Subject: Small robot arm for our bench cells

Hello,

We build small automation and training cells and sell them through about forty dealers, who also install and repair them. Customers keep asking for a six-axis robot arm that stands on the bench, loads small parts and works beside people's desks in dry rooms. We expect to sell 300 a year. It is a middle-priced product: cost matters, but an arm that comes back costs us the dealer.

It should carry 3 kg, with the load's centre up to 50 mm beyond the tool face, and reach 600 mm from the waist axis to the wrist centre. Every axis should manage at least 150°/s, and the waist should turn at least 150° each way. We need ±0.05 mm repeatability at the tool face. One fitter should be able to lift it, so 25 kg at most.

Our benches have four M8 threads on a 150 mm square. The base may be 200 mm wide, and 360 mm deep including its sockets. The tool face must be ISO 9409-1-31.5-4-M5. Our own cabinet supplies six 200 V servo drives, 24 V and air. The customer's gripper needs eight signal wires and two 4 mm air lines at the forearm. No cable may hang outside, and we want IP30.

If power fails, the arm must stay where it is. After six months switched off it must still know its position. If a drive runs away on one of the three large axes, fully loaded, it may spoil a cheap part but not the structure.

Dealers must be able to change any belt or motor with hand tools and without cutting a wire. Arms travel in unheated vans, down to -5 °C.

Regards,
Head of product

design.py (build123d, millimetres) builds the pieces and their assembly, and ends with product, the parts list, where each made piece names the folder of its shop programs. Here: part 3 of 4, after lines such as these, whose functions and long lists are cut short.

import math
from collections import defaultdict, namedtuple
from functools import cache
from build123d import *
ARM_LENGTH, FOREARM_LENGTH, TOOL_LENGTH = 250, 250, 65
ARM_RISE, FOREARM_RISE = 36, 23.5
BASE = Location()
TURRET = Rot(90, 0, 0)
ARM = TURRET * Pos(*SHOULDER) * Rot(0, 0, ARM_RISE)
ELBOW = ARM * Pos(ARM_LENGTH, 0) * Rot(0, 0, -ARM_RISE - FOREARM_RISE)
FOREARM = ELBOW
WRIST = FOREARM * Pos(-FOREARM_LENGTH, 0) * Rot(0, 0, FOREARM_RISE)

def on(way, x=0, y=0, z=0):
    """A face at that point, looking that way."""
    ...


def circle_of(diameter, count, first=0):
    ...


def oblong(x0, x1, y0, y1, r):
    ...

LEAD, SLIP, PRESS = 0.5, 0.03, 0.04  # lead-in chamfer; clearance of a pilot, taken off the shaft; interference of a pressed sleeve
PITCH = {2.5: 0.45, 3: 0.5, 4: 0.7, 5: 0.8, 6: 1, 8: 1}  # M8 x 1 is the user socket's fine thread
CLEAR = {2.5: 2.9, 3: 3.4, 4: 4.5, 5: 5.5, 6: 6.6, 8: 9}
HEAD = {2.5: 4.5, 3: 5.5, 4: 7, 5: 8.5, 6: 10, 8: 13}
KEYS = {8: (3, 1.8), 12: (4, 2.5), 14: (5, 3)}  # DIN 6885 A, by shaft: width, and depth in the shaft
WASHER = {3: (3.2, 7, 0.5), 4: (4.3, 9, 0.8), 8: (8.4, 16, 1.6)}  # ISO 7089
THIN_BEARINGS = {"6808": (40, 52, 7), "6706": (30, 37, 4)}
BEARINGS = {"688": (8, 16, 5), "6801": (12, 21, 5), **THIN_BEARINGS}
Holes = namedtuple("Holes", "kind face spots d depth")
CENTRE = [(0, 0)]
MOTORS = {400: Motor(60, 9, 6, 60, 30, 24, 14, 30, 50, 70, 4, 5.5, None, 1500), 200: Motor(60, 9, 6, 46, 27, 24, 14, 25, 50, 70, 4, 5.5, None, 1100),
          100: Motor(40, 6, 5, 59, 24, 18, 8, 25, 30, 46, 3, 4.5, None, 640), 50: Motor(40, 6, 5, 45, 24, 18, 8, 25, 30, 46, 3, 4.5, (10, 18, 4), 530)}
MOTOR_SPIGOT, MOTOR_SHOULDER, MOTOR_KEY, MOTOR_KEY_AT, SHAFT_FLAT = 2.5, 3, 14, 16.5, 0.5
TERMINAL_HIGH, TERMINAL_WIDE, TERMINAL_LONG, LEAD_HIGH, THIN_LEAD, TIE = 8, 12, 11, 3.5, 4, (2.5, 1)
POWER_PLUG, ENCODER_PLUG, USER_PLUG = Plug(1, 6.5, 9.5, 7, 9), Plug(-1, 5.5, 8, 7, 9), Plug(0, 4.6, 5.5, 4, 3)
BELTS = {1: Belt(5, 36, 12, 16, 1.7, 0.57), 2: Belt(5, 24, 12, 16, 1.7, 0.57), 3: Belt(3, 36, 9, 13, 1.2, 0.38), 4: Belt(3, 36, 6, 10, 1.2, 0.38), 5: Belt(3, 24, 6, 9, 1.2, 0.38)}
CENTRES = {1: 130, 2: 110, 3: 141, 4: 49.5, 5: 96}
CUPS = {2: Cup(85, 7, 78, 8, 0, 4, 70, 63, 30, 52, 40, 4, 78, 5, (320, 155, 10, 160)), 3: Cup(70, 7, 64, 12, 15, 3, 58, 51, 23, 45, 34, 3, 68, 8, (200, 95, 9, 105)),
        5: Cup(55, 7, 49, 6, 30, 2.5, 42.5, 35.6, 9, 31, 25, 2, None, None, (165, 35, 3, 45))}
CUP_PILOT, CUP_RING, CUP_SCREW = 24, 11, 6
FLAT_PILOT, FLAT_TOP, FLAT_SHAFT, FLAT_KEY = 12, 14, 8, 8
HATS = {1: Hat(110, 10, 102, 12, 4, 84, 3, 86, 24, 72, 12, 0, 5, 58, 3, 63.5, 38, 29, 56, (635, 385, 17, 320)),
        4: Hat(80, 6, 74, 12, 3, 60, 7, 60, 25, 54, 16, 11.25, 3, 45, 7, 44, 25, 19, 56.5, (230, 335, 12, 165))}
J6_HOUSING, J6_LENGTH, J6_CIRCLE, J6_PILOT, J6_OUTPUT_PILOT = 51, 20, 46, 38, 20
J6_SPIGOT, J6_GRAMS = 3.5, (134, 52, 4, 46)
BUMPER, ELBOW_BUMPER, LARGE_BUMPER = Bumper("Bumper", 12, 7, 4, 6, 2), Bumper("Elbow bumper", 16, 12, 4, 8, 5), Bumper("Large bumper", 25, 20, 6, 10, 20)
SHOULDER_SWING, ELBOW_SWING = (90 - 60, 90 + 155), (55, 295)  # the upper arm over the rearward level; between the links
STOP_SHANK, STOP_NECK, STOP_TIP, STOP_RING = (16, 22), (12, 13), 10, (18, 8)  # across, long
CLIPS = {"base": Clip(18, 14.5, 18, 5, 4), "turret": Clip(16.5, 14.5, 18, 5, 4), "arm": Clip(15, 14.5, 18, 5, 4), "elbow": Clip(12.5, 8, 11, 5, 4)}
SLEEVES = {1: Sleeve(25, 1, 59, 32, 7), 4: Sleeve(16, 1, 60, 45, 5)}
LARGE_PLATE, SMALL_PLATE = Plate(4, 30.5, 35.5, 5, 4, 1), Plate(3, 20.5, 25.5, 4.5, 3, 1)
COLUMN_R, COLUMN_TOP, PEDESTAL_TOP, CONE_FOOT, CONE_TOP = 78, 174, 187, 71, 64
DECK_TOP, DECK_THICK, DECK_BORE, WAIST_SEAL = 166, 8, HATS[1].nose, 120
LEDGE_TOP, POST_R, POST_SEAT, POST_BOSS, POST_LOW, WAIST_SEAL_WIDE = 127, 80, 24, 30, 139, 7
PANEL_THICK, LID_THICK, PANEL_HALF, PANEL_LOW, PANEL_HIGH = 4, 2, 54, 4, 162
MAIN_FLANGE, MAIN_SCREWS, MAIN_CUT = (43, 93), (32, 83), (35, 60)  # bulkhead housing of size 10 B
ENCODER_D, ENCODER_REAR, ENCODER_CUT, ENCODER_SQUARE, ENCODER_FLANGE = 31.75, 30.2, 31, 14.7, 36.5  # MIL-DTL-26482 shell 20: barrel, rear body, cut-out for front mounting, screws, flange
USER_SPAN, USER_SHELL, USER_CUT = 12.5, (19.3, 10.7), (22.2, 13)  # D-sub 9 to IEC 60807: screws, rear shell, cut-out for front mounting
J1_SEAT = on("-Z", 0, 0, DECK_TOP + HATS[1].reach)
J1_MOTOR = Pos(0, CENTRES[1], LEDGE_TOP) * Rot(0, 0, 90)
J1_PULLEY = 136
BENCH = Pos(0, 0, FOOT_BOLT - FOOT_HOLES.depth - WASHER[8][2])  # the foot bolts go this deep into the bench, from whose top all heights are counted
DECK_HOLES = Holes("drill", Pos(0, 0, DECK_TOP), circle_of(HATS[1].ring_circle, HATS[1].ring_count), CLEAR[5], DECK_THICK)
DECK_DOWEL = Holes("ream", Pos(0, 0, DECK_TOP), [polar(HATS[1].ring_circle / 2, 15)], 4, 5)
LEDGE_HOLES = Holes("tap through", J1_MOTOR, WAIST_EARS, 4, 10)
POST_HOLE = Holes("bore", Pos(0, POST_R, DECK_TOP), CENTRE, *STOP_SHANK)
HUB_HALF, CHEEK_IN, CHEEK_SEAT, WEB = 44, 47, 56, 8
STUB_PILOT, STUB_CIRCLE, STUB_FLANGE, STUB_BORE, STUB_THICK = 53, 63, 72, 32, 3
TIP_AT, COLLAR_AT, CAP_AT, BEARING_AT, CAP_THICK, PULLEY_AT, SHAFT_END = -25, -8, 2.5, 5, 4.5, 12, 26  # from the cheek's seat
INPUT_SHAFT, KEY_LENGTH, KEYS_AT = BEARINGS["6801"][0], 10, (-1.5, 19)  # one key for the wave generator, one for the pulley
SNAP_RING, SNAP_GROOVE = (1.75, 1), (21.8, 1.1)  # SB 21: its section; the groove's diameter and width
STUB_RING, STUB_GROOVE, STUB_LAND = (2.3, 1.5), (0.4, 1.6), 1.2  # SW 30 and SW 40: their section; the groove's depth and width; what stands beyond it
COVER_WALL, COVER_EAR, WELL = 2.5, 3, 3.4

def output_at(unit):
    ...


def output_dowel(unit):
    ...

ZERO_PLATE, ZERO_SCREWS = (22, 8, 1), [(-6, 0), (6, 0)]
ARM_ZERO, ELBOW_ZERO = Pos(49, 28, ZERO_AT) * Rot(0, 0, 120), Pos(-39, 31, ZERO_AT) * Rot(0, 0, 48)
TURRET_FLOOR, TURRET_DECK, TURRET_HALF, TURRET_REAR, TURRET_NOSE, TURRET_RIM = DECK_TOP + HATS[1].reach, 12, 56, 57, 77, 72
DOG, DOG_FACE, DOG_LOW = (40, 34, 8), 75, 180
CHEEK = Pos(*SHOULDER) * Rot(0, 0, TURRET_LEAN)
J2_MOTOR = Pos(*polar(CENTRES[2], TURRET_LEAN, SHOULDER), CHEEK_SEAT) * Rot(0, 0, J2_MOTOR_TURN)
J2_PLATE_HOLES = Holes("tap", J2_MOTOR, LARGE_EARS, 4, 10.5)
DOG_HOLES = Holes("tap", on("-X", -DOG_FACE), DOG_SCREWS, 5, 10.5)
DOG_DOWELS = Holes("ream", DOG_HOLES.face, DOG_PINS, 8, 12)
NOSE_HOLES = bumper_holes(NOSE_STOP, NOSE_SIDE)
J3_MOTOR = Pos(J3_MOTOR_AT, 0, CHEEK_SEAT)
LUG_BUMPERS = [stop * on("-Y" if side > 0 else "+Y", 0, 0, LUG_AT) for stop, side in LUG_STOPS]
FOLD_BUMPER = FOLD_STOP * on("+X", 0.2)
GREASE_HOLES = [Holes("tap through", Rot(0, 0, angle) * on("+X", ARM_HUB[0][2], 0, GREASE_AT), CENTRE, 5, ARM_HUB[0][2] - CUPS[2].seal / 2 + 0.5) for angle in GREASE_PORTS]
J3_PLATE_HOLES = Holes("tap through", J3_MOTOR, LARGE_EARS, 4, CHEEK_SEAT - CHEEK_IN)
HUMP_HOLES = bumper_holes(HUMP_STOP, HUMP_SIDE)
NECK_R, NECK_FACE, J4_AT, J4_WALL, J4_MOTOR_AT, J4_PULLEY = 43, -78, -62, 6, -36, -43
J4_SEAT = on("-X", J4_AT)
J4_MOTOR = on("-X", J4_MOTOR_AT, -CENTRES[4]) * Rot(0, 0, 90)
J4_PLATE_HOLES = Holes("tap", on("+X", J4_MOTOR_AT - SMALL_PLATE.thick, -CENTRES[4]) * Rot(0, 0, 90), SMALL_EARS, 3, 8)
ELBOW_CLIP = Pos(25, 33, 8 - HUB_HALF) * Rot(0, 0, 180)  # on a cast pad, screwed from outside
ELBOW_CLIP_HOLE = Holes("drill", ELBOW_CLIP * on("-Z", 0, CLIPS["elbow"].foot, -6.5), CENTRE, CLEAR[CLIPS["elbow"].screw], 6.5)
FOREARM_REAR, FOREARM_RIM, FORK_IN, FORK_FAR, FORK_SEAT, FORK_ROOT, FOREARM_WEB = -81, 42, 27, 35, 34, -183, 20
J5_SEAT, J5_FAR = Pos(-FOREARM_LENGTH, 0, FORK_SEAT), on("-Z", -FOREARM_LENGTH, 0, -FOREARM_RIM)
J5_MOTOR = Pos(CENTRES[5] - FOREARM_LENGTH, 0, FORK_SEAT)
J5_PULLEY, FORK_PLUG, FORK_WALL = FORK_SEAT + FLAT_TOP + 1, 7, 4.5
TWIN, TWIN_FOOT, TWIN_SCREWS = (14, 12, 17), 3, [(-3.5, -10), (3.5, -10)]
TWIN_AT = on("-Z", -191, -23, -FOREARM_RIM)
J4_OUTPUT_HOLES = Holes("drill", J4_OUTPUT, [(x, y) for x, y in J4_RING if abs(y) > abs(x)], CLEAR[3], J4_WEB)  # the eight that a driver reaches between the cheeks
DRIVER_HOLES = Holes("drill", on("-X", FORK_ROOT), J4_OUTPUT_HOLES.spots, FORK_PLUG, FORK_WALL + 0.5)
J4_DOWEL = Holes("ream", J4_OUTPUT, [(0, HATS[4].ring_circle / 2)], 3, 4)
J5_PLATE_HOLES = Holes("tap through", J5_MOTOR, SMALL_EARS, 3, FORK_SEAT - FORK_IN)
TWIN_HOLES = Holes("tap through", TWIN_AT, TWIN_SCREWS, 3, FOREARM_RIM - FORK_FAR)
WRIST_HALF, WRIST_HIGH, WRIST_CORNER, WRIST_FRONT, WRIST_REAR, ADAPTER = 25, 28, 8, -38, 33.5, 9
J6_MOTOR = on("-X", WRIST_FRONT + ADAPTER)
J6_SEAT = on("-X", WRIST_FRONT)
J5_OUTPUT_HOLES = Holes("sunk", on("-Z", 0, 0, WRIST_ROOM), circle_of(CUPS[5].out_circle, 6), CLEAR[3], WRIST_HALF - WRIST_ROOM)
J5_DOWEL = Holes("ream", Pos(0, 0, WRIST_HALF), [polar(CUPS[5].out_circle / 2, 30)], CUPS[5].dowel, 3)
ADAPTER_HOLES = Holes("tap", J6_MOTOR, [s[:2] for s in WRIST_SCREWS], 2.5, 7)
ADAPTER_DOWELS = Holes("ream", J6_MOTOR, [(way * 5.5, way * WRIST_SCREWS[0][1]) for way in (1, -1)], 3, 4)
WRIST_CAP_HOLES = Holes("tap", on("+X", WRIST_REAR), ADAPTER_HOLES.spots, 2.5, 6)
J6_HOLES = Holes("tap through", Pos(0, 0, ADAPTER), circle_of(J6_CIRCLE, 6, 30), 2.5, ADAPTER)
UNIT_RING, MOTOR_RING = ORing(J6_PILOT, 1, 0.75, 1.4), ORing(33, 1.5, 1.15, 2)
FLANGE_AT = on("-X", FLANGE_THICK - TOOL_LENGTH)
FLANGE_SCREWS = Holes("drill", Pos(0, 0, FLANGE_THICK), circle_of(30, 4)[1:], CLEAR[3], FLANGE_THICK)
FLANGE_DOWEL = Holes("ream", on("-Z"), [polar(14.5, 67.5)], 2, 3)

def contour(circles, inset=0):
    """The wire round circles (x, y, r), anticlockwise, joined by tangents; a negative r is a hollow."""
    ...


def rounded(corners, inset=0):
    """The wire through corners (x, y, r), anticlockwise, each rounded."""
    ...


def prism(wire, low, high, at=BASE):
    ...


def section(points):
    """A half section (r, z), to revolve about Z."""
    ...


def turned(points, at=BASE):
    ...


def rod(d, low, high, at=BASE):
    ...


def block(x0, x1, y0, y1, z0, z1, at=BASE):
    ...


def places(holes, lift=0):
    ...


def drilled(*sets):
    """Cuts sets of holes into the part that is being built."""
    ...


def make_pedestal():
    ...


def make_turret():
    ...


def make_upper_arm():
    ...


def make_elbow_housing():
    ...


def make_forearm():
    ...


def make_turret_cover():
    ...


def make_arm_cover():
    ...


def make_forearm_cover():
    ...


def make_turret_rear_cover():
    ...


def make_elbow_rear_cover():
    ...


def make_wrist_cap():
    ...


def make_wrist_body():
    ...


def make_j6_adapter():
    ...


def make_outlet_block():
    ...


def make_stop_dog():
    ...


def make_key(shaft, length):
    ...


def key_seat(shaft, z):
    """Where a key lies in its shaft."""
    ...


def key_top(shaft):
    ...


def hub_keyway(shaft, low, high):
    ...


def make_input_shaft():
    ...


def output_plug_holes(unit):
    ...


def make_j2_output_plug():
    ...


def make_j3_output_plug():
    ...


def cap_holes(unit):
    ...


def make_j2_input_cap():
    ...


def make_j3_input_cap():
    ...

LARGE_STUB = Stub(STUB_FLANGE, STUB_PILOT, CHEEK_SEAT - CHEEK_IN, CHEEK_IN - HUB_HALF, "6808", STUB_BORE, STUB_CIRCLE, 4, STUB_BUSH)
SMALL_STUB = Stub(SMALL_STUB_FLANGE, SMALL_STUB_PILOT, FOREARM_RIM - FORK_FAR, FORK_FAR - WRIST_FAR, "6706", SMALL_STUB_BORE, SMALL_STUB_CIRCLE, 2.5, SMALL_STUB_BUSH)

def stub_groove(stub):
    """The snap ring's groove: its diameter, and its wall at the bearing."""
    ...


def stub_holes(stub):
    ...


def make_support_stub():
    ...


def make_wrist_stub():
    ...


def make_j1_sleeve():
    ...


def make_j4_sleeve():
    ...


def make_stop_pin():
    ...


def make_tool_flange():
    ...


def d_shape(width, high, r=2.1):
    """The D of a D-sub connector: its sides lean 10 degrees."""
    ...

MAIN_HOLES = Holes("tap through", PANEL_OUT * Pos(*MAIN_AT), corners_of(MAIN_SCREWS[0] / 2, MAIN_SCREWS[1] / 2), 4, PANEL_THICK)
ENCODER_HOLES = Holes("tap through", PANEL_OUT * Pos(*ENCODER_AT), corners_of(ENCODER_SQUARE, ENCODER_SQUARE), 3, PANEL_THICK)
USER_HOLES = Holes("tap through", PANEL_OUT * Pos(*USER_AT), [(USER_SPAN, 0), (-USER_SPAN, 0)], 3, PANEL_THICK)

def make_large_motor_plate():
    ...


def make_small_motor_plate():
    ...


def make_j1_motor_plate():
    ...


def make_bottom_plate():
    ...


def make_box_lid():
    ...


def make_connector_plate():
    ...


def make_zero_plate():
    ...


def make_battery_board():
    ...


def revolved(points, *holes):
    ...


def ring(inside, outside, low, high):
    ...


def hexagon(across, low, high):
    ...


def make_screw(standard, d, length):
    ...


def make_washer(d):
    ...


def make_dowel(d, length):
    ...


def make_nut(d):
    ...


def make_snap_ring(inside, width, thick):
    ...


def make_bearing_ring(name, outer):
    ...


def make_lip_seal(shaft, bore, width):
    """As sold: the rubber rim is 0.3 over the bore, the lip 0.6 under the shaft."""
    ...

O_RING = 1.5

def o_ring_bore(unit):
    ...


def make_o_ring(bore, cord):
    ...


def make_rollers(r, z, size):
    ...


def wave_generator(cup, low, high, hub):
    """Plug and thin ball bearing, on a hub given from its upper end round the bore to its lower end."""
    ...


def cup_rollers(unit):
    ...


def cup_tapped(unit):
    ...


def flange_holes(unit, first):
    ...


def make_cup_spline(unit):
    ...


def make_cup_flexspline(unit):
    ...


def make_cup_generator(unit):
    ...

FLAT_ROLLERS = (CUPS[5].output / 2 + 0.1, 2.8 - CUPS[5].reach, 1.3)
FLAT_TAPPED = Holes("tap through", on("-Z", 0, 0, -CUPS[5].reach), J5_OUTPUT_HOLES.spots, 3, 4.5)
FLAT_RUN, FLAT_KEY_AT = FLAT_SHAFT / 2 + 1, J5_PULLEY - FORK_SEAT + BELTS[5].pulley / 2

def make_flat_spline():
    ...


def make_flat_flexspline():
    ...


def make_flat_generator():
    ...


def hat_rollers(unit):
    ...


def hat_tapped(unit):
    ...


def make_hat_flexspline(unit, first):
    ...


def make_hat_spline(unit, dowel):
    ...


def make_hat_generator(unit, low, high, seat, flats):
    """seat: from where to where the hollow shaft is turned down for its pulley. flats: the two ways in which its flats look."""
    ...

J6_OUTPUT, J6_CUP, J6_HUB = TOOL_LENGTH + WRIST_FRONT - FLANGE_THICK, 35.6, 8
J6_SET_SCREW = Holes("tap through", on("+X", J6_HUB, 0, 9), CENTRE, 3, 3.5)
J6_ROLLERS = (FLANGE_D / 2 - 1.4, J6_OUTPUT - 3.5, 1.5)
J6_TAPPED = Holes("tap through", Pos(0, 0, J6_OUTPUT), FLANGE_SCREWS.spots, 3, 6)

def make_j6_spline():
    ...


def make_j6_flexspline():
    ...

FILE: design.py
def make_j6_generator():
    bore, low = MOTORS[50].shaft / 2, MOTOR_SHOULDER - ADAPTER
    with BuildPart() as generator:
        add(wave_generator(J6_CUP, 0, 6, [(J6_HUB, 5), (J6_HUB, 12), (bore, 12), (bore, low), (J6_HUB, low), (J6_HUB, 1)]))
        add(hub_keyway(MOTORS[50].shaft, low, 12), mode=Mode.SUBTRACT)
        drilled(J6_SET_SCREW)
    return generator.part


def motor_holes(motor):
    """The screws go through the flange from behind."""
    return Holes("drill", on("-Z", 0, 0, -motor.flange), circle_of(motor.circle, 4, 45), CLEAR[motor.screw], motor.flange)


def socket_of(motor, plug):
    """The mouth of a socket, which looks toward the load."""
    return Pos(-motor.frame / 2 - LEAD_HIGH, plug.side * TERMINAL_WIDE / 2, -motor.stator - motor.brake + (TERMINAL_LONG if plug == POWER_PLUG else -1))


def plug_room(plug, mouth):
    return prism(rounded(plug_section(plug), 0.01), -plug.inside, 0, mouth)


def terminal(motor, plug):
    """Adds a socket to the part that is being built."""
    mouth = socket_of(motor, plug)
    add(block(LEAD_HIGH - TERMINAL_HIGH, LEAD_HIGH + TERMINAL_HIGH, -TERMINAL_WIDE / 2, TERMINAL_WIDE / 2, -TERMINAL_LONG, 0, mouth))
    add(plug_room(plug, mouth), mode=Mode.SUBTRACT)


def make_motor_stator(motor):
    half, shaft, room = motor.frame / 2, motor.shaft / 2 + 1.02, motor.frame / 4
    with BuildPart() as stator:
        with BuildSketch():
            RectangleRounded(motor.frame, motor.frame, motor.corner)
        extrude(amount=-motor.stator)
        with BuildSketch(Plane.XY.offset(-motor.flange)):
            with PolarLocations((motor.circle - HEAD[motor.screw] - 1) / 2, 4, 45):
                Rectangle(half, motor.frame, align=(Align.MIN, Align.CENTER))
        extrude(amount=-motor.stator, mode=Mode.SUBTRACT)
        add(rod(motor.pilot - SLIP, 0, MOTOR_SPIGOT))
        revolve(section([(0, 3), (shaft, 3), (shaft, -8), (room, -8), (room, 6 - motor.stator), (shaft, 6 - motor.stator), (shaft, -motor.stator), (0, -motor.stator)]), Axis.Z, mode=Mode.SUBTRACT)
        drilled(motor_holes(motor))
        if motor.seal:
            add(rod(motor.seal[1], MOTOR_SPIGOT - motor.seal[2], MOTOR_SPIGOT), mode=Mode.SUBTRACT)
    return stator.part


def make_motor_brake(motor):
    rim, low, high = motor.frame / 2 - 1, -motor.stator - motor.brake, -motor.stator
    with BuildPart() as brake:
        add([rod(2 * rim, low, high), block(-motor.frame / 2, 0, -9, 9, low, high)])
        terminal(motor, POWER_PLUG)
        add([rod(2 * rim - 6, high - 6, high), rod(motor.shaft + 0.6, low, high)], mode=Mode.SUBTRACT)
    return brake.part


def make_motor_encoder(motor):
    rim, high = motor.frame * 0.4 + 2, -motor.stator - motor.brake
    low = high - motor.encoder
    with BuildPart() as encoder:
        revolve(section([(0, low), (rim - 5, low), (rim, low + 5), (rim, high), (0, high)]), Axis.Z)
        terminal(motor, ENCODER_PLUG)
        add(rod(2 * rim - 4, high - 8, high), mode=Mode.SUBTRACT)
    return encoder.part


def make_motor_rotor(motor):
    shaft, core, disc, back, code = motor.shaft / 2, motor.frame / 4 - 0.4, motor.frame / 2 - 5, -motor.stator, -motor.stator - motor.brake
    with BuildPart() as rotor:
        revolve(section([(0, motor.reach), (shaft - LEAD, motor.reach), (shaft, motor.reach - LEAD), (shaft, MOTOR_SHOULDER), (shaft + 1, MOTOR_SHOULDER), (shaft + 1, -8.05), (core, -8.05), (core, back + 6.05),
                         (shaft + 1, back + 6.05), (shaft + 1, back - 2), (disc, back - 2), (disc, back - 5), (shaft, back - 5), (shaft, code - 3), (disc - 3, code - 3), (disc - 3, code - 4), (0, code - 4)]), Axis.Z)
        add(make_key(motor.shaft, MOTOR_KEY).moved(key_seat(motor.shaft, MOTOR_KEY_AT)), mode=Mode.SUBTRACT)
    return rotor.part


def plug_section(plug):
    """Two round corners and two square ones key it."""
    return [(x, y, 2 if x < 0 else 0.4) for x, y, _ in oblong(-plug.thick / 2, plug.thick / 2, -plug.width / 2, plug.width / 2, 0)]


def make_plug(plug):
    """Its body, and the boot that grips its lead."""
    with BuildPart() as body:
        add(prism(rounded(plug_section(plug)), -plug.inside, plug.out * 2 / 3))
        add(rod(plug.thick - 0.4, 0, plug.out))
    return body.part


def make_lead_tie(motor):
    """As drawn tight round the brake and the two leads."""
    (width, thick), rim, lead = TIE, motor.frame / 2 - 1.02, -motor.frame / 2 - LEAD_HIGH
    held = [(0, 0, rim), (lead, TERMINAL_WIDE / 2, motor.lead / 2), (lead, -TERMINAL_WIDE / 2, THIN_LEAD / 2)]
    with BuildPart() as tie:
        add([prism(contour(held, -thick), -width, 0), block(rim, rim + 3.5, -2, 2, -width - 1, 0, Rot(0, 0, 135))])
        add(prism(contour(held), -width, 0), mode=Mode.SUBTRACT)
    return tie.part


def twin_mouth(plug):
    """The power socket lies under the encoder's. Both look to the rear."""
    return on("+X", TWIN[0] / 2, 0, TWIN[2] / 2 - plug.side * (TWIN[2] / 4 - 0.25))


def make_twin_socket():
    with BuildPart() as twin:
        with BuildSketch():
            RectangleRounded(*TWIN[:2], 1)
        extrude(amount=TWIN[2])
        add(prism(rounded(oblong(-TWIN[0] / 2, TWIN[0] / 2, TWIN_SCREWS[0][1] - 4, 0, 2)), 0, TWIN_FOOT))
        add([plug_room(plug, twin_mouth(plug)) for plug in (POWER_PLUG, ENCODER_PLUG)], mode=Mode.SUBTRACT)
        drilled(Holes("drill", Pos(0, 0, TWIN_FOOT), TWIN_SCREWS, CLEAR[3], TWIN_FOOT))
    return twin.part


def tip_radius(belt):
    return belt.teeth * belt.pitch / math.pi / 2 - belt.line


def set_screw(belt):
    """Thread and length."""
    return (4, 5) if belt.width > 6 else (3, 3)


def pulley_tapped(belt, bore):
    """One hole over the key, or one for each flat of a hollow shaft."""
    return [Holes("tap through", Rot(0, 0, angle) * on("+X", tip_radius(belt), 0, belt.pulley / 2), CENTRE, set_screw(belt)[0], tip_radius(belt) - bore / 2 + 1) for angle in ((0,) if bore in KEYS else (0, 90))]


def make_pulley(belt, bore, flanged, hub):
    """hub: diameter and length of the collar by which it stands on a shoulder."""
    tip = tip_radius(belt)
    with BuildPart() as pulley:
        with BuildSketch():
            Circle(tip)
            Circle(bore / 2, mode=Mode.SUBTRACT)
            with PolarLocations(tip - 0.1 * belt.pitch, belt.teeth):
                Circle(0.3 * belt.pitch, mode=Mode.SUBTRACT)
        extrude(amount=belt.pulley)
        if flanged:
            add([ring(bore, 2 * (tip + belt.back), z, z + 1) for z in (0, belt.pulley - 1)])
        if hub:
            add(ring(bore, hub[0], -hub[1], 0))
        if bore in KEYS:
            add(hub_keyway(bore, -belt.pulley - 5, belt.pulley), mode=Mode.SUBTRACT)
        drilled(*pulley_tapped(belt, bore))
    return pulley.part


def make_belt(joint):
    belt, span, tip = BELTS[joint], CENTRES[joint], tip_radius(BELTS[joint])
    teeth = int((span - 1.6 * tip) / belt.pitch)
    with BuildPart() as band:
        with BuildSketch(Plane.XY.offset((belt.pulley - belt.width) / 2)):
            with Locations((span / 2, 0)):
                SlotCenterToCenter(span, 2 * (tip + belt.back))
                SlotCenterToCenter(span, 2 * tip, mode=Mode.SUBTRACT)
                with GridLocations(belt.pitch, 2 * tip, teeth, 2):
                    Circle(0.28 * belt.pitch)
        extrude(amount=belt.width)
    return band.part


def make_bumper(size):
    r, stud = size.across / 2, size.screw / 2
    return revolved([(0, -size.stud), (stud, -size.stud), (stud, 0), (r, 0), (r, size.high - 2), (r - 1.5, size.high), (0, size.high)])


def make_stop_ring():
    return ring(STOP_TIP - 0.3, STOP_RING[0], 0, STOP_RING[1])


def make_grease_nipple():
    with BuildPart() as nipple:
        add([rod(5, -6, 0), hexagon(7, 0, 3)])
        add(turned([(0, 1), (2.5, 3), (0, 3)]), mode=Mode.SUBTRACT)
    return nipple.part


# The 13 lines at J1 lie in a circle of 18, the 7 at J4 in one of 12.5. Pressed into its sleeve, each grip closes 0.4 under this bore.
GRIP_LENGTH, GRIP_BORE = 10, {1: 17.5, 4: 12}


def make_harness_grip(joint):
    return ring(GRIP_BORE[joint], SLEEVES[joint].bore + 0.4, 0, GRIP_LENGTH)


def make_bush(stub):
    r, end = stub.bore / 2 + 0.2, -stub.bush
    return revolved([(r - 1.4, end), (r - 0.5, end), (r, end + 1), (r, -2), (r + 2, 0), (r + 3, 0), (r + 3, 1), (r + 1, 1), (r - 1.4, -1.5)])


def make_fork_plug():
    """Two soft ribs grip in the drilled hole, however thick the cast wall comes out."""
    r = FORK_PLUG / 2
    ribs = [corner for z in (-3, -1.5) for corner in ((r - 0.3, z - 1), (r + 0.3, z), (r - 0.3, z + 0.2))]
    return revolved([(0, 0), (r - 2, 0), (r - 2, -6), (r - 0.8, -6), *ribs, (r - 0.3, 0), (r + 1.2, 0), (r + 0.8, 1), (0, 1)])


LUG_THICK, LUG_REACH, LUG_BARREL = 0.8, 16, 4


def make_earth_lug():
    with BuildPart() as lug:
        add(prism(contour([(0, 0, 4), (0, 7 - LUG_REACH, 1.8)]), 0, LUG_THICK))
        add(rod(LUG_BARREL, LUG_REACH - 8, LUG_REACH, on("-Y", 0, 0, LUG_BARREL / 2)))
        add(rod(WASHER[4][0], 0, LUG_THICK), mode=Mode.SUBTRACT)
    return lug.part


def make_toothed_washer():
    inside, outside, thick = WASHER[4]
    with BuildPart() as washer:
        with BuildSketch():
            Circle(outside / 2)
            Circle(inside / 2, mode=Mode.SUBTRACT)
            with PolarLocations(outside / 2, 8):
                Rectangle(2, 1.2, mode=Mode.SUBTRACT)
        extrude(amount=thick)
    return washer.part


def make_clip(size, hole):
    with BuildPart() as clip:
        add(rod(size.bore + 2, -3, 3, on("+X", 0, 0, size.high)))
        add(block(-3, 3, -3, size.foot, size.pad - 1.5, size.pad))
        add(block(-3, 3, -3, 3, size.pad - 1.5, size.high))
        add(rod(2.5 * size.screw, 0, size.pad, Pos(0, size.foot)))
        add([rod(size.bore, -4, 4, on("+X", 0, 0, size.high)), rod(hole, 0, size.pad, Pos(0, size.foot))], mode=Mode.SUBTRACT)
    return clip.part


USER_THREAD, FITTING_BACK, USER_BACK, MAIN_BACK, ENCODER_BACK, MAIN_FOOT = 5, 8, 8, 12, 12, 4


def make_air_fitting():
    with BuildPart() as fitting:
        revolve(section([(0, -FITTING_BACK), (1.5, -FITTING_BACK), (1.5, -4), (2.5, -4), (2.5, 0), (3.5, 0), (3.5, 12), (2.8, 12), (2.8, 14), (0, 14)]), Axis.Z)
        add(hexagon(8, 0, 4))
        add([rod(2, -FITTING_BACK, 14), rod(4, 4, 14)], mode=Mode.SUBTRACT)
    return fitting.part


USER_MOUTH = on("-Z", 0, 0, -USER_THREAD)


def make_user_socket():
    with BuildPart() as socket:
        revolve(section([(0, -USER_THREAD), (4, -USER_THREAD), (4, 0), (4.6, 0), (4.6, 2), (4, 2), (4, 6), (3, 6), (3, 3), (0, 3)]), Axis.Z)
        add(plug_room(USER_PLUG, USER_MOUTH), mode=Mode.SUBTRACT)
    return socket.part


def make_main_connector():
    (width, length), insert = MAIN_FLANGE, (MAIN_CUT[0] - 1, MAIN_CUT[1] - 3)
    with BuildPart() as connector:
        with BuildSketch():
            RectangleRounded(width, length, 4)
        extrude(amount=MAIN_FOOT)
        with BuildSketch():
            RectangleRounded(width, length - 20, 4)
        extrude(amount=29)
        with BuildSketch(Plane.XY.offset(MAIN_FOOT)):
            RectangleRounded(width - 5, length - 25, 2)
        extrude(amount=29, mode=Mode.SUBTRACT)
        with BuildSketch(Plane.XY.offset(-MAIN_BACK)):
            RectangleRounded(*insert, 2)
        extrude(amount=MAIN_BACK + 29)
        drilled(Holes("drill", Pos(0, 0, MAIN_FOOT), MAIN_HOLES.spots, CLEAR[4], MAIN_FOOT))
    return connector.part


def make_encoder_connector():
    r, body = ENCODER_D / 2, ENCODER_REAR / 2
    with BuildPart() as connector:
        with BuildSketch():
            RectangleRounded(ENCODER_FLANGE, ENCODER_FLANGE, 3)
        extrude(amount=3)
        revolve(section([(0, -ENCODER_BACK), (body - 1, -ENCODER_BACK), (body, -6), (body, 0), (r, 0), (r, 17), (r - 2, 17), (r - 2, 7), (0, 7)]), Axis.Z)
        add(block(-1, 1, r - 3.5, r - 1, 7, 17))
        drilled(Holes("drill", Pos(0, 0, 3), ENCODER_HOLES.spots, CLEAR[3], 3))
    return connector.part


def make_jack_screw():
    with BuildPart() as screw:
        add([rod(3, -PANEL_THICK - 1, 0), hexagon(4.75, 0, 5)])
        add(rod(2.8, 1, 5), mode=Mode.SUBTRACT)
    return screw.part


def make_user_connector():
    with BuildPart() as connector:
        with BuildSketch():
            RectangleRounded(2 * USER_SPAN + 6, 12.5, 1)
        extrude(amount=1)
        add(prism(d_shape(*USER_SHELL), -USER_BACK, 0))
        add(prism(d_shape(16.3, 7.9), 1, 7))
        drilled(Holes("drill", Pos(0, 0, 1), USER_HOLES.spots, CLEAR[3], 1))
    return connector.part


# ================================================================ where each copy stands, what it moves with, and when it goes in
WHITE, BLUE = "#e4e2dd paint", "#7b9fc6 plastic"
SHAPES, PIECES, AT, BODIES, JOINS, COUPLES, JOINTS, DRIVES = {}, {}, defaultdict(list), defaultdict(list), [], [], [], []


def made(name, make, material, finish):
    SHAPES[name], PIECES[name] = make, {"folder": name.lower().replace(" ", "_"), "material": material, "finish": finish}


def bought(name, make, sold_as, finish="steel", material=None, grams=None, tapped=(), stud=None):
    SHAPES[name], PIECES[name] = make, {"bought": sold_as, "finish": finish}
    PIECES[name].update({key: value for key, value in (("material", material), ("grams", grams)) if value})
    if tapped:
        PIECES[name]["threads"] = [{"male": False, "d": holes.d, "pitch": PITCH[holes.d], "from": point(p), "to": point(p, z=-holes.depth)} for holes in tapped for p in places(holes)]
    if stud:
        PIECES[name]["threads"] = [{"male": True, "d": stud[0], "pitch": PITCH[stud[0]], "from": [0, 0, 0], "to": [0, 0, -stud[1]]}]
    return name


def point(frame, x=0, y=0, z=0):
    return [round(v, 4) for v in (frame * Pos(x, y, z)).position]


def way(frame, x=0, y=0, z=1):
    return [round(v, 6) for v in (frame * Pos(x, y, z)).position - frame.position]


def fit(piece, body, *spots):
    """Places copies of a piece on a body, and gives their names."""
    names = [f"{piece}-{len(AT[piece]) + k + 1}" for k in range(len(spots))]
    AT[piece] += spots
    BODIES[body] += names
    return names


def put(names, source=None, travel=40):
    return {"put": names, "from": source, "travel": travel} if source else {"put": names}


def group(name, steps, source, travel):
    return [{"group": name, "steps": steps}, put(["@" + name], source, travel)]


def pressed(first, second):
    JOINS.append([first[0], second[0], "press"])


def screws(d, length, body, frame, holes, lift=0, travel=40, standard="ISO4762"):
    kind = {"ISO4762": "Cap screw", "ISO7380": "Button screw", "ISO10642": "Countersunk screw", "ISO4026": "Set screw"}[standard]
    name = bought(f"{kind} M{d}x{length}", lambda: make_screw(standard, d, length), f"{standard} M{d}x{length}", "blackened steel")
    return put(fit(name, body, *[frame * p for p in places(holes, lift)]), way(frame * holes.face), travel)


def washers(d, body, frame, holes, lift=0, travel=40):
    name = bought(f"Washer M{d}", lambda: make_washer(d), f"ISO7089 M{d}", "zinc steel")
    return put(fit(name, body, *[frame * p for p in places(holes, lift)]), way(frame * holes.face), travel)


def dowel(length, body, frame, holes, link):
    pins = fit(bought(f"Dowel {holes.d}x{length}", lambda: make_dowel(holes.d, length), f"ISO2338 {holes.d}x{length}"), body, *[frame * p for p in places(holes, -holes.depth)])
    for pin in pins:
        pressed([pin], link)
    return put(pins, way(frame * holes.face), 40)


def key(shaft, length, body, place, z):
    width = KEYS[shaft][0]
    name = bought("Key" if shaft == INPUT_SHAFT else f"Key {width}x{length}", lambda: make_key(shaft, length), f"parallel key DIN 6885 A {width}x{width}x{length}")
    return put(fit(name, body, place * key_seat(shaft, z)), way(place, 1, 0, 0), 6)


def bearing(name, inner_body, outer_body, place, shaft):
    # It is pressed on by its inner ring, and its outer ring slides into its bore, so that no fitting force goes through the balls.
    inside, outside, width = BEARINGS[name]
    sold_as = f"ball bearing {name} 2RS, {inside} x {outside} x {width}" if name in THIN_BEARINGS else f"BEARING {name}"
    inner = fit(bought(f"Bearing {name} inner ring", lambda: make_bearing_ring(name, False), sold_as), inner_body, place)
    outer = fit(bought(f"Bearing {name} outer ring", lambda: make_bearing_ring(name, True), sold_as), outer_body, place)
    pressed(inner, shaft)
    return inner + outer


def lip_seal(joint, shaft, bore, width, body, place, housing):
    seal = fit(bought(f"J{joint} lip seal", lambda: make_lip_seal(shaft, bore, width), f"lip seal {shaft} x {bore} x {width} NBR", "black rubber", "rubber NBR"), body, place)
    pressed(seal, housing)
    return put(seal, way(place), 30)


def bumper(body, place, size):
    sold_as = f"urethane bumper {size.across} x {size.high}, 90 Shore A, with M{size.screw} stud"
    finish = "#1c2f8f plastic" if size is BUMPER else "#dcd9d0 plastic"
    return put(fit(bought(size.name, lambda: make_bumper(size), sold_as, finish, "TPU", size.grams, stud=(size.screw, size.stud)), body, place), way(place), size.stud + 6)


def snap_ring(name, sold_as, sizes, body, place, grooved):
    clip = fit(bought(name, lambda: make_snap_ring(*sizes), sold_as, "blackened steel", "spring steel"), body, place)
    PIECES[name]["flexible"] = True
    JOINS.append([clip[0], grooved[0], "snap"])
    return clip


def o_ring(name, bore, cord, body, place):
    return fit(bought(name, lambda: make_o_ring(bore, cord), f"ORING {bore}x{cord}", "black rubber"), body, place)


def plug(size, body, mouth, socket):
    name, sold_as, grams = {POWER_PLUG: ("Motor plug", "keyed and latched motor plug, 6 contacts at 3 mm, 600 V 8.5 A, with strain relief", 3),
                            ENCODER_PLUG: ("Encoder plug", "keyed and latched encoder plug, 8 contacts at 2 mm, 50 V 2 A, with strain relief", 2),
                            USER_PLUG: ("User plug", "keyed and latched plug, 8 contacts at 1.25 mm, 50 V 1 A", 1)}[size]
    copy = fit(bought(name, lambda: make_plug(size), sold_as, "black plastic", "PA6", grams), body, mouth)
    pressed(copy, socket)
    return copy


def hinge(name, parent, child, frame, span=None, **more):
    JOINTS.append({"name": name, "type": "hinge", "on": parent, "moves": child, "at": point(BENCH * frame), "axis": way(frame), **({"range": span} if span else {}), **more})


def servo(joint, watts, body, place):
    """The steps that bring a motor's parts and its key. Its rotor is a body of its own. Its plugs and its tie are kept for plug_in."""
    motor = MOTORS[watts]
    sold_as = f"AC servo motor {watts} W 200 V 3000 rpm (6000 at most), {motor.frame} frame, with keyway, {'oil seal, ' * bool(motor.seal)}24 V holding brake and 17-bit absolute encoder"
    parts = [("stator", make_motor_stator, "dark grey paint", 0.55), ("brake", make_motor_brake, "aluminium", 0.22), ("encoder", make_motor_encoder, "black plastic", 0.05), ("rotor", make_motor_rotor, "steel", 0.18)]
    names = []
    for part, make, finish, share in parts:
        name = bought(f"Motor {watts} W {part}", lambda make=make: make(motor), sold_as, finish, None, round(motor.grams * share))
        names += fit(name, f"J{joint} rotor" if part == "rotor" else body, place)
    stator, brake, encoder, rotor = names
    hinge(f"J{joint} rotor", body, f"J{joint} rotor", place)
    if motor.seal:
        names += fit(bought(f"Motor {watts} W oil seal", lambda: make_lip_seal(*motor.seal), sold_as, "black rubber", "rubber NBR", 1), body, place * on("-Z", 0, 0, MOTOR_SPIGOT))
        pressed(names[-1:], [stator])
    for size, socket in ((POWER_PLUG, brake), (ENCODER_PLUG, encoder)):
        PLUGS[joint].append((plug(size, body, place * socket_of(motor, size), [socket])[0], place * socket_of(motor, size)))
    tie = bought(f"Lead tie {motor.frame}", lambda: make_lead_tie(motor), f"cable tie {TIE[0]} x {4 * motor.frame}, heat-stabilised nylon", "black plastic", "PA6", 1)
    PIECES[tie]["flexible"] = True
    TIES[joint] = fit(tie, body, place * Pos(0, 0, -motor.stator - 0.5))
    JOINS.append([TIES[joint][0], brake, "clamp"])
    rated, peak, speed = RATINGS[joint]
    DRIVES.append({"joint": f"J{joint}", "by": [stator, rotor], "rated": rated, "peak": peak, "speed": speed, "brake": True})
    return [put(names), key(motor.shaft, MOTOR_KEY, f"J{joint} rotor", place, MOTOR_KEY_AT)]


def pulley(joint, side, bore, body, place, hub=None):
    """A pulley stands on a shoulder. On a solid shaft a key drives it and a set screw locks it; on a hollow one two set screws bear on two flats. One of each pair has flanges."""
    belt, flanged = BELTS[joint], side == ("motor" if joint in HATS else "input")
    sold_as = f"timing pulley HTD {belt.pitch}M, {belt.teeth} teeth, bore {bore}{' with keyway' * (bore in KEYS)}, {'with' if flanged else 'without'} flanges"
    name = bought(f"J{joint} {side} pulley", lambda: make_pulley(belt, bore, flanged, hub), sold_as, "aluminium", "aluminium 6061-T6", tapped=pulley_tapped(belt, bore))
    (d, length), seat = set_screw(belt), key_top(bore) if bore in KEYS else bore / 2 - SHAFT_FLAT
    wheel = fit(name, body, place)
    return wheel, [screws(d, length, body, place, holes, seat + length - tip_radius(belt), 15, "ISO4026") for holes in pulley_tapped(belt, bore)]


def belt_drive(joint, watts, body, frame, seat, plate_piece, holes, turn, lift, wheel, entry=None):
    """The motor on its slotted plate with its pulley, and the belt to the reducer's pulley. The plate is drawn back and tightened last."""
    motor, belt, plate = MOTORS[watts], BELTS[joint], LARGE_PLATE if watts > 100 else SMALL_PLATE
    place = frame * seat * Rot(0, 0, turn)
    run, toward = place * Pos(0, 0, lift), AT[wheel[0].rpartition("-")[0]][0] * Pos(0, 0, belt.pulley / 2)
    bench = servo(joint, watts, body, place)
    driver, grubs = pulley(joint, "motor", motor.shaft, f"J{joint} rotor", run, (motor.shaft + 8, lift - MOTOR_SHOULDER))
    bench += [put(fit(plate_piece, body, frame * seat), way(place)), screws(motor.screw, motor.flange + plate.thick, body, place, motor_holes(motor), travel=130), put(driver, way(place)), *grubs]
    if joint == 3:  # it is plugged with its leads drawn out through its window, and goes in with them
        bench += plug_in(joint, way(place, -20, 0, 0))
    length = round(2 * CENTRES[joint] + belt.teeth * belt.pitch)
    band = fit(bought(f"J{joint} belt", lambda: make_belt(joint), f"timing belt HTD {length}-{belt.pitch}M-{belt.width}", "black rubber", "rubber CR"), body,
               Plane(run.position, toward.position - (run * Pos(0, 0, belt.pulley / 2)).position, way(run)).location)
    COUPLES.append({"follows": f"J{joint} rotor", "drive": f"J{joint} input", "between": [driver[0], wheel[0]], "belt": band[0]})
    # The slack belt is laid round the pulley with flanges, and slides sideways onto the other. At J4 it is laid on the motor's pulley on the bench, and goes in with the motor.
    laid = [{"put": band, "in_place": "threaded"}]
    steps = group(f"J{joint} motor", bench + laid * (joint == 4), way(place), 160)
    if entry:
        steps[1] = {"put": steps[1]["put"], **entry}
    washer, travel = WASHER[plate.screw][2], 100 if entry else 40
    return steps + laid * (joint != 4) + [washers(plate.screw, body, frame, holes, plate.thick, travel), screws(plate.screw, 12 if watts > 100 else 10, body, frame, holes, plate.thick + washer, travel)]


def reducer(joint, sold_as, grams, place, ratio, parent, axis, fixed, moving, rollers, generator, turning=None, hub_tapped=None):
    """A strain wave unit's four parts. fixed and moving: name, maker, body and tapped holes of its two rings."""
    names, parts = {}, (fixed, moving, ("output bearing", lambda: make_rollers(*rollers[0]), rollers[1], None), ("wave generator", generator, turning or f"J{joint} input", hub_tapped))
    for (part, make, body, tapped), weight in zip(parts, grams):
        finish = "blackened steel" if joint == 6 and part == "circular spline" else "steel"
        names[part] = fit(bought(f"J{joint} {part}", make, sold_as, finish, "alloy steel 42CrMo4", weight, [tapped] if tapped else ()), body, place)
    if not turning:
        hinge(f"J{joint} input", parent, f"J{joint} input", axis)
    COUPLES.append({"follows": turning or f"J{joint} input", "drive": f"J{joint}", "ratio": ratio, "between": [names["wave generator"][0], names[moving[0]][0]], "unit": True})
    return names


def support(stub, piece, parent, child, place):
    """The hollow stub in the far cheek, with the bearing that it carries into the hub. The inner ring lies between a shoulder and a snap ring, and the outer ring floats."""
    shaft, (groove, wall), size, inward = fit(piece, parent, place), stub_groove(stub), BEARINGS[stub.bearing][0], way(place, z=-1)
    rings = bearing(stub.bearing, parent, child, place * Pos(0, 0, wall), shaft)
    keeper = snap_ring(f"Snap ring {size}", f"snap ring SW {size} for shafts", (groove, *STUB_RING), parent, place * Pos(0, 0, wall - STUB_GROOVE[1] + STUB_RING[1]), shaft)
    bush = fit(bought(f"Cable bush {stub.bore}", lambda: make_bush(stub), f"rubber grommet bush for a {stub.bore} bore, {stub.bush} long", "black rubber", "rubber NBR"), parent, place * Pos(0, 0, STUB_THICK))
    pressed(bush, shaft)
    return [*group(f"{child} stub", [put(shaft), put(rings, inward, 20), put(keeper, inward, 10), put(bush, way(place), stub.bush + 10)], way(place), 50),
            screws(stub.screw, 10 if stub.screw == 4 else 8, parent, place, stub_holes(stub))]


def forked_joint(joint, parent, child, cheek, link_frame):
    """Shoulder or elbow: the cup unit from the near side and its output plug from the far side, then the input shaft in its cap, the pulley and the stub."""
    unit, seat, body = CUPS[joint], cheek * Pos(0, 0, CHEEK_SEAT), f"J{joint} input"
    near, far, size, plug_at = way(seat), way(seat, z=-1), {2: 25, 3: 20}[joint], link_frame * Pos(0, 0, output_at(unit) - WEB)
    parts = reducer(joint, f"strain wave reducer size {size}, 100:1, short cup type with crossed roller bearing", unit.grams, seat, -100, parent, seat, ("circular spline", lambda: make_cup_spline(unit), parent, None),
                    ("flexspline", lambda: make_cup_flexspline(unit), child, cup_tapped(unit)), (cup_rollers(unit), parent), lambda: make_cup_generator(unit))
    AT[f"J{joint} flexspline"] = [link_frame * Pos(0, 0, CHEEK_SEAT)]
    shaft, cap, output = fit("Input shaft", body, seat), fit(f"J{joint} input cap", parent, seat), fit(f"J{joint} output plug", child, plug_at)
    tip, main = bearing("688", body, child, seat * Pos(0, 0, TIP_AT), shaft), bearing("6801", body, parent, seat * Pos(0, 0, BEARING_AT), shaft)
    keeper = snap_ring("Snap ring", "snap ring SB 21 for bores", (SNAP_GROOVE[0] - 2 * SNAP_RING[0], *SNAP_RING), parent, seat * Pos(0, 0, BEARING_AT), cap)
    seal = o_ring(f"J{joint} O ring", o_ring_bore(unit), O_RING, parent, seat * Pos(0, 0, unit.thick - 1.2 + O_RING / 2))
    wheel, grubs = pulley(joint, "input", INPUT_SHAFT, body, seat * Pos(0, 0, PULLEY_AT), (INPUT_SHAFT + 2.6, PULLEY_AT - BEARING_AT - BEARINGS["6801"][2]))
    return wheel, [
        put(parts["circular spline"] + parts["flexspline"] + parts["output bearing"], near, 70), put(output, far, 120), screws(CUP_SCREW, 20, child, plug_at, output_plug_holes(unit), travel=120), put(seal, near),
        *group(f"J{joint} input", [put(shaft), key(INPUT_SHAFT, KEY_LENGTH, body, seat, KEYS_AT[0]), put(parts["wave generator"], near), *group(f"J{joint} cap", [put(cap), put(main, far, 15), put(keeper, far, 10)], near, 40),
                                   put(tip, far, 15), key(INPUT_SHAFT, KEY_LENGTH, body, seat, KEYS_AT[1])], near, 60),
        screws(unit.screw, 20, parent, seat, cap_holes(unit)), put(wheel, near), *grubs, *support(LARGE_STUB, "Support stub", parent, child, cheek * on("-Z", 0, 0, -CHEEK_SEAT))]


def hub_fittings(joint, body, frame, link, zero):
    unit = CUPS[joint]
    plate = Holes("drill", zero, ZERO_SCREWS, 0, 0)
    return [put(link), dowel(10, body, frame, output_dowel(unit), link), lip_seal(joint, unit.body, unit.seal, unit.seal_wide, body, frame * Pos(0, 0, HUB_HALF - unit.seal_wide), link),
            put(fit("Zero plate", body, frame * zero), way(frame), 10), screws(2.5, 4, body, frame, plate, ZERO_PLATE[2], standard="ISO7380")]


def clip(body, place, tapped=False):
    size = CLIPS[body]
    sold_as = f"stand-off cable tie mount M{size.screw}{' with brass insert' * tapped} and its tie, drawn tight to {size.bore}, nylon"
    thread = [Holes("tap through", Pos(0, size.foot, size.pad), CENTRE, size.screw, size.pad)] * tapped
    return fit(bought(f"Harness clip {size.bore}", lambda: make_clip(size, size.screw if tapped else CLEAR[size.screw]), sold_as, "black plastic", "PA6", 2, thread), body, place)


def screwed_clip(body, place):
    size = CLIPS[body]
    return [put(clip(body, place), way(place)), screws(size.screw, 12, body, place, Holes("drill", BASE, [(0, size.foot)], 0, 0), size.pad)]


def grip(joint, body, place, sleeve, *path):
    """A slit rubber bush that is laid round the harness and squeezes it in the sleeve."""
    name = bought(f"J{joint} harness grip", lambda: make_harness_grip(joint), f"slit rubber cable bush {GRIP_BORE[joint]} x {SLEEVES[joint].bore} x {GRIP_LENGTH}", "black rubber", "rubber NBR")
    bush = fit(name, body, place)
    pressed(bush, sleeve)
    return {"put": bush, "path": list(path)}


def cover(piece, body, frame, holes, d=3, length=10):
    return [put(fit(piece, body, frame * holes.face), way(frame * holes.face), 35), screws(d, length, body, frame, holes, COVER_EAR)]


def plug_in(joint, *further):
    """The two plugs come out of their sockets, and then by these moves. Their leads are tied to the brake."""
    plugs, place = [name for name, _ in PLUGS[joint]], PLUGS[joint][0][1]
    return [{"put": plugs, "path": [way(place, z=POWER_PLUG.inside + 0.5), *further]}, {"put": TIES[joint], "in_place": "tied"}]


for casting, maker in (("Pedestal", make_pedestal), ("Turret", make_turret), ("Upper arm", make_upper_arm), ("Elbow housing", make_elbow_housing), ("Forearm", make_forearm)):
    made(casting, maker, "aluminium A356", WHITE)
for piece, maker, finish in (("Turret cover", make_turret_cover, BLUE), ("Arm cover", make_arm_cover, BLUE), ("Forearm cover", make_forearm_cover, BLUE), ("Turret rear cover", make_turret_rear_cover, "#e4e2dd plastic"),
                             ("Elbow rear cover", make_elbow_rear_cover, "#e4e2dd plastic"), ("Wrist cap", make_wrist_cap, "#e4e2dd plastic")):
    made(piece, maker, "ABS", finish)
for piece, maker in (("Wrist body", make_wrist_body), ("J6 adapter", make_j6_adapter), ("Outlet block", make_outlet_block)):
    made(piece, maker, "aluminium 6061-T6", WHITE)
for piece, maker in (("J2 input cap", make_j2_input_cap), ("J3 input cap", make_j3_input_cap), ("Support stub", make_support_stub), ("Wrist stub", make_wrist_stub), ("J1 sleeve", make_j1_sleeve), ("J4 sleeve", make_j4_sleeve)):
    made(piece, maker, "aluminium 6061-T6", "aluminium")
for piece, maker in (("Large motor plate", make_large_motor_plate), ("Small motor plate", make_small_motor_plate), ("J1 motor plate", make_j1_motor_plate), ("Bottom plate", make_bottom_plate),
                     ("Connector plate", make_connector_plate)):
    made(piece, maker, "mild steel S235", "zinc steel")
made("Box lid", make_box_lid, "mild steel S235", WHITE)
made("Zero plate", make_zero_plate, "aluminium 5052-H32", "aluminium")
made("Input shaft", make_input_shaft, "alloy steel 42CrMo4", "steel")
made("Tool flange", make_tool_flange, "alloy steel 42CrMo4", "blackened steel")
made("Stop dog", make_stop_dog, "alloy steel 42CrMo4", WHITE)
made("J2 output plug", make_j2_output_plug, "steel C45", "blackened steel")
made("J3 output plug", make_j3_output_plug, "steel C45", "blackened steel")
made("Battery board", make_battery_board, "FR4", "green")
made("Stop pin", make_stop_pin, "mild steel S235", "zinc steel")

# N m, rated and peak: the reducer's, or what the motor gives through it at 70 % if that is less; degrees a second at 3000 rpm, J6 at 4800
RATINGS = {1: (67, 157, 180), 2: (47, 110, 180), 3: (28, 57, 180), 4: (18, 43, 222), 5: (5.4, 19, 225), 6: (5.4, 19, 360)}
PLUGS, TIES = defaultdict(list), {}
UP, DOWN = [0, 0, 1], [0, 0, -1]
pedestal = fit("Pedestal", "base", BASE)
turret, arm, elbow = fit("Turret", "turret", TURRET), fit("Upper arm", "arm", ARM), fit("Elbow housing", "elbow", ELBOW)
forearm, wrist, flange = fit("Forearm", "forearm", FOREARM), fit("Wrist body", "wrist", WRIST), fit("Tool flange", "flange", WRIST * FLANGE_AT)

hinge("J1", "base", "turret", Pos(0, 0, TURRET_FLOOR), [90 - 170, 90 + 170])
hinge("J2", "turret", "arm", ARM, [angle - ARM_RISE for angle in SHOULDER_SWING], after={"J3": -185})
hinge("J3", "arm", "elbow", ELBOW, [ARM_RISE + FOREARM_RISE - angle for angle in ELBOW_SWING[::-1]])
hinge("J4", "elbow", "forearm", ELBOW * J4_SEAT, [-180, 180], after={"J3": -30})
hinge("J5", "forearm", "wrist", WRIST, [-125 - FOREARM_RISE, 125 - FOREARM_RISE])
hinge("J6", "wrist", "flange", WRIST * FLANGE_AT, [-360, 360])

# ---------------------------------------------------------------- J1: a hollow hat unit, its inner ring fast on the pedestal's deck
waist, waist_top = HATS[1], TURRET_FLOOR - J1_PULLEY
j1 = reducer(1, "strain wave reducer size 25, 100:1, hollow shaft unit with crossed roller bearing", waist.grams, J1_SEAT, -100, "base", Pos(0, 0, TURRET_FLOOR),
             ("circular spline", lambda: make_hat_spline(waist, DECK_DOWEL._replace(spots=[(x, -y) for x, y in DECK_DOWEL.spots])), "base", hat_tapped(waist)),
             ("flexspline", lambda: make_hat_flexspline(waist, 0), "turret", None), (hat_rollers(waist), "turret"), lambda: make_hat_generator(waist, waist_top - waist.length, waist_top, (waist_top - BELTS[1].pulley, waist_top), (0, -90)))

j1_wheel, j1_grubs = pulley(1, "input", waist.shaft, "J1 input", Pos(0, 0, J1_PULLEY))
stop_pin = fit("Stop pin", "base", POST_HOLE.face)
stop_ring = fit(bought("Stop ring", make_stop_ring, f"urethane buffer ring {STOP_TIP} x {STOP_RING[0]} x {STOP_RING[1]}", "#1c2f8f plastic", "TPU", 2), "base", POST_HOLE.face * Pos(0, 0, STOP_NECK[1]))
j1_sleeve = fit("J1 sleeve", "turret", Pos(0, 0, TURRET_FLOOR + waist.deep))
for pair in ((stop_pin, pedestal), (stop_ring, stop_pin), (j1_sleeve, turret)):
    pressed(*pair)
ORDER = [
    put(pedestal), dowel(10, "base", BASE, DECK_DOWEL, pedestal), lip_seal(1, waist.flange, WAIST_SEAL, WAIST_SEAL_WIDE, "base", Pos(0, 0, PEDESTAL_TOP - WAIST_SEAL_WIDE), pedestal), put(stop_pin, UP), put(stop_ring, UP, 20),
    *group("turret", [put(turret), put(j1_sleeve, DOWN, 20), put(sum(j1.values(), []), DOWN, 70), screws(4, 16, "turret", J1_SEAT, flange_holes(waist, 0)), put(j1_wheel, DOWN), *j1_grubs,
                      bumper("turret", TURRET * NOSE_HOLES[1].face, LARGE_BUMPER), dowel(20, "turret", TURRET, DOG_DOWELS, turret),
                      put(fit("Stop dog", "turret", TURRET * DOG_HOLES.face * Pos(0, DOG_LOW)), [-1, 0, 0], 20), screws(5, 12, "turret", TURRET, DOG_HOLES, DOG[2] - 5)], UP, 70),
    screws(5, 16, "base", BASE, DECK_HOLES._replace(face=on("-Z", 0, 0, DECK_TOP - DECK_THICK)), travel=180),
    *belt_drive(1, 400, "base", BASE, J1_MOTOR, "J1 motor plate", LEDGE_HOLES, 0, J1_PULLEY - LEDGE_TOP, j1_wheel, {"path": [[0, 10, 0], [0, 0, 170]]}), *plug_in(1, [0, -70, 0], [0, 0, -100])]

# ---------------------------------------------------------------- J2: a short cup unit in the turret's near cheek
outlet_port, inlet_port = GREASE_HOLES
nipple = fit(bought("Grease nipple", make_grease_nipple, "flush grease nipple DIN 3405 A, M5", "zinc steel", None, 1, stud=(5, 6)), "arm", ARM * inlet_port.face)
ORDER += group("upper arm", [*hub_fittings(2, "arm", ARM, arm, ARM_ZERO), bumper("arm", ARM * HUMP_HOLES[1].face, LARGE_BUMPER), *[bumper("arm", ARM * spot, ELBOW_BUMPER) for spot in LUG_BUMPERS],
                             bumper("arm", ARM * FOLD_BUMPER, BUMPER), put(nipple, way(ARM * inlet_port.face), 15), screws(5, 6, "arm", ARM, outlet_port, -1, 15, "ISO4026")], way(ARM, 1, 0, 0), 130)
j2_wheel, steps = forked_joint(2, "turret", "arm", TURRET * CHEEK, ARM)
ORDER += [*steps, *belt_drive(2, 400, "turret", TURRET, J2_MOTOR, "Large motor plate", J2_PLATE_HOLES, 0, PULLEY_AT, j2_wheel), *plug_in(2, way(TURRET * J2_MOTOR, -9, 0, 0), way(TURRET, 80, 0, 0))]

# ---------------------------------------------------------------- J4: a hollow hat unit in the elbow's neck, its motor underneath
# It is built into the elbow housing on the bench, where the belt is seen and its tension felt through the two open hubs.
roll, roll_seat, roll_end = HATS[4], ELBOW * J4_SEAT, J4_AT - J4_PULLEY
roll_nose = roll.reach + roll.proud
j4 = reducer(4, "strain wave reducer size 17, 80:1, hollow shaft unit with crossed roller bearing", roll.grams, roll_seat, 81, "elbow", roll_seat, ("flexspline", lambda: make_hat_flexspline(roll, 15), "elbow", None),
             ("circular spline", lambda: make_hat_spline(roll, J4_DOWEL), "forearm", hat_tapped(roll)), (hat_rollers(roll), "elbow"),
             lambda: make_hat_generator(roll, roll_nose - roll.length, roll_nose, (roll_nose - roll.length, roll_end + BELTS[4].pulley), (0, 90)))
j4_wheel, j4_grubs = pulley(4, "input", roll.shaft, "J4 input", roll_seat * Pos(0, 0, roll_end))
ahead, behind = way(roll_seat), way(roll_seat, z=-1)
ORDER += group("elbow", [
    *hub_fittings(3, "elbow", ELBOW, elbow, ELBOW_ZERO), {"put": clip("elbow", ELBOW * ELBOW_CLIP, True), "path": [way(ELBOW, 0, 0, 25), way(ELBOW, 0, -20, 0), way(ELBOW, 60, 0, 0)]},
    screws(4, 12, "elbow", ELBOW, ELBOW_CLIP_HOLE, standard="ISO7380"), *group("J4 unit", [put(sum(j4.values(), [])), put(j4_wheel, behind), *j4_grubs], ahead, 50), screws(3, 12, "elbow", roll_seat, flange_holes(roll, 15)),
    lip_seal(4, roll.ring, roll.flange, 7, "elbow", ELBOW * on("-X", NECK_FACE + 7), elbow),
    *belt_drive(4, 100, "elbow", ELBOW, J4_MOTOR, "Small motor plate", J4_PLATE_HOLES, 180, J4_MOTOR_AT - J4_PULLEY, j4_wheel, {"from": behind, "travel": 130})], way(ARM, 1, 0, 0), 160)

# ---------------------------------------------------------------- J3: as J2; then the forearm, screwed on through the holes in its fork
j3_wheel, steps = forked_joint(3, "arm", "elbow", ARM * Pos(ARM_LENGTH, 0), ELBOW)
j4_sleeve_at = roll_seat * Pos(0, 0, roll_nose + LEAD)
j4_sleeve = fit("J4 sleeve", "forearm", j4_sleeve_at)
pressed(j4_sleeve, forearm)
ORDER += [
    *steps, *belt_drive(3, 200, "arm", ARM, J3_MOTOR, "Large motor plate", J3_PLATE_HOLES, 0, PULLEY_AT, j3_wheel), *plug_in(4, way(ELBOW, 0, 12, 0), way(ELBOW, 80, 0, 0)),
    *group("forearm", [put(forearm), put(j4_sleeve, behind, 30), dowel(8, "forearm", FOREARM, J4_DOWEL, forearm)], ahead, 70),
    screws(3, 20, "forearm", FOREARM, J4_OUTPUT_HOLES._replace(face=on("-X", FOREARM_REAR - FOREARM_WEB)), travel=220)]
fork_plugs = fit(bought("Fork plug", make_fork_plug, f"ribbed push-in blanking plug for a {FORK_PLUG} hole", "white plastic", "TPE", 0.3), "forearm", *[FOREARM * p for p in places(DRIVER_HOLES)])
for each in fork_plugs:
    pressed([each], forearm)

# ---------------------------------------------------------------- J5: a flat cup unit with its own input shaft in the near cheek
bend_seat, near = FOREARM * J5_SEAT, way(FOREARM)
j5 = reducer(5, "strain wave reducer size 14, 80:1, short cup type with input shaft and crossed roller bearing", CUPS[5].grams, bend_seat, -80, "forearm", bend_seat, ("circular spline", make_flat_spline, "forearm", None),
             ("flexspline", make_flat_flexspline, "wrist", FLAT_TAPPED), (FLAT_ROLLERS, "forearm"), make_flat_generator)
AT["J5 flexspline"] = [WRIST * Pos(0, 0, FORK_SEAT)]
j5_wheel, j5_grubs = pulley(5, "input", FLAT_SHAFT, "J5 input", FOREARM * Pos(-FOREARM_LENGTH, 0, J5_PULLEY))
ORDER += [
    put(fork_plugs, ahead, 120), *group("wrist", [put(wrist), dowel(8, "wrist", WRIST, ADAPTER_DOWELS, wrist), *cover("Wrist cap", "wrist", WRIST, WRIST_CAP_HOLES, 2.5, 8)], ahead, 120),
    dowel(6, "wrist", WRIST, J5_DOWEL, wrist), put(sum(j5.values(), []), near, 40), screws(2.5, 12, "forearm", bend_seat, flange_holes(CUPS[5], CUPS[5].first)),
    screws(3, 8, "wrist", WRIST, J5_OUTPUT_HOLES, travel=90, standard="ISO10642"), key(FLAT_SHAFT, FLAT_KEY, "J5 input", bend_seat, FLAT_KEY_AT), put(j5_wheel, near), *j5_grubs,
    *belt_drive(5, 50, "forearm", FOREARM, J5_MOTOR, "Small motor plate", J5_PLATE_HOLES, 180, J5_PULLEY - FORK_SEAT, j5_wheel), *plug_in(5, way(FOREARM, 14, 0, 0), way(FOREARM, 0, 0, -70))]

# ---------------------------------------------------------------- J6: motor, adapter, cup unit and tool flange in line. The motor goes in with its leads, which are drawn out through the open cheek.
tool_seat, adapter_at = WRIST * J6_SEAT, WRIST * J6_MOTOR
tool = way(tool_seat)
j6_motor = servo(6, 50, "wrist", adapter_at)
j6 = reducer(6, "strain wave reducer size 14, 80:1, short cup type with crossed roller bearing, slim housing", J6_GRAMS, tool_seat, -80, "wrist", tool_seat, ("circular spline", make_j6_spline, "wrist", None),
             ("flexspline", make_j6_flexspline, "flange", J6_TAPPED), (J6_ROLLERS, "wrist"), make_j6_generator, "J6 rotor", J6_SET_SCREW)
motor_ring = o_ring("J6 motor O ring", *MOTOR_RING[:2], "wrist", adapter_at * Pos(0, 0, MOTOR_RING.deep - MOTOR_RING.cord / 2))
unit_ring = o_ring("J6 O ring", *UNIT_RING[:2], "wrist", tool_seat * Pos(0, 0, UNIT_RING.cord / 2 - UNIT_RING.deep))
ORDER += [
    *group("J6 motor", [*j6_motor, *group("J6 adapter", [put(fit("J6 adapter", "wrist", adapter_at)), put(motor_ring, way(tool_seat, z=-1), 10)], tool, 40),
                        screws(3, 10, "wrist", adapter_at, motor_holes(MOTORS[50]), travel=100), *plug_in(6, way(adapter_at, -20, 0, 0)), put(j6["wave generator"], tool),
                        screws(3, 3, "J6 rotor", tool_seat, J6_SET_SCREW, key_top(MOTORS[50].shaft) + 3 - J6_HUB, 25, "ISO4026")], tool, 110),
    screws(2.5, 12, "wrist", WRIST, ADAPTER_HOLES, ADAPTER - 3), put(unit_ring, tool), put(j6["circular spline"] + j6["flexspline"] + j6["output bearing"], tool), screws(2.5, 25, "wrist", adapter_at, J6_HOLES, J6_LENGTH),
    *group("flange", [put(flange), dowel(6, "flange", WRIST * FLANGE_AT, FLANGE_DOWEL, flange)], tool, 20), screws(3, 10, "flange", WRIST * FLANGE_AT, FLANGE_SCREWS, -5),
    *support(SMALL_STUB, "Wrist stub", "forearm", "wrist", FOREARM * J5_FAR)]
twin_at = FOREARM * TWIN_AT
twin = fit(bought("Twin socket", make_twin_socket, "twin socket with screw foot, 6 contacts 600 V 8.5 A and 8 contacts 50 V 2 A", "black plastic", "PA6", 6), "forearm", twin_at)
twin_plugs = [plug(size, "forearm", twin_at * twin_mouth(size), twin)[0] for size in (POWER_PLUG, ENCODER_PLUG)]
ORDER += [put(twin, way(twin_at)), screws(3, 8, "forearm", FOREARM, TWIN_HOLES, TWIN_FOOT), put(twin_plugs, behind, 12)]

# ---------------------------------------------------------------- outlet block, connector plate, clips and covers
bought("Air fitting", make_air_fitting, "push-in fitting M5 for 4 tube, with inner barb", "brass", "brass C360", 4, stud=(5, 4))
bought("User socket", make_user_socket, "M8 panel socket, 8 pins, 30 V 1.5 A, with a plug-in rear", "black plastic", "PA6", 2, stud=(8, USER_THREAD))
bought("Main connector", make_main_connector, "heavy-duty connector size 10 B in its bulkhead housing, 42 contacts 250 V 10 A for 0.14 to 2.5 mm2, and a leading earth contact", "aluminium", "aluminium A380", 170)
bought("Encoder connector", make_encoder_connector, "circular connector MIL-DTL-26482 shell 20, 41 contacts, 600 V 7.5 A, square flange", "aluminium", "aluminium 6061-T6", 45)
bought("Nut M4", lambda: make_nut(4), "ISO4032 M4", "zinc steel")
bought("User connector", make_user_connector, "D-sub 9 panel socket", "steel", None, 8)
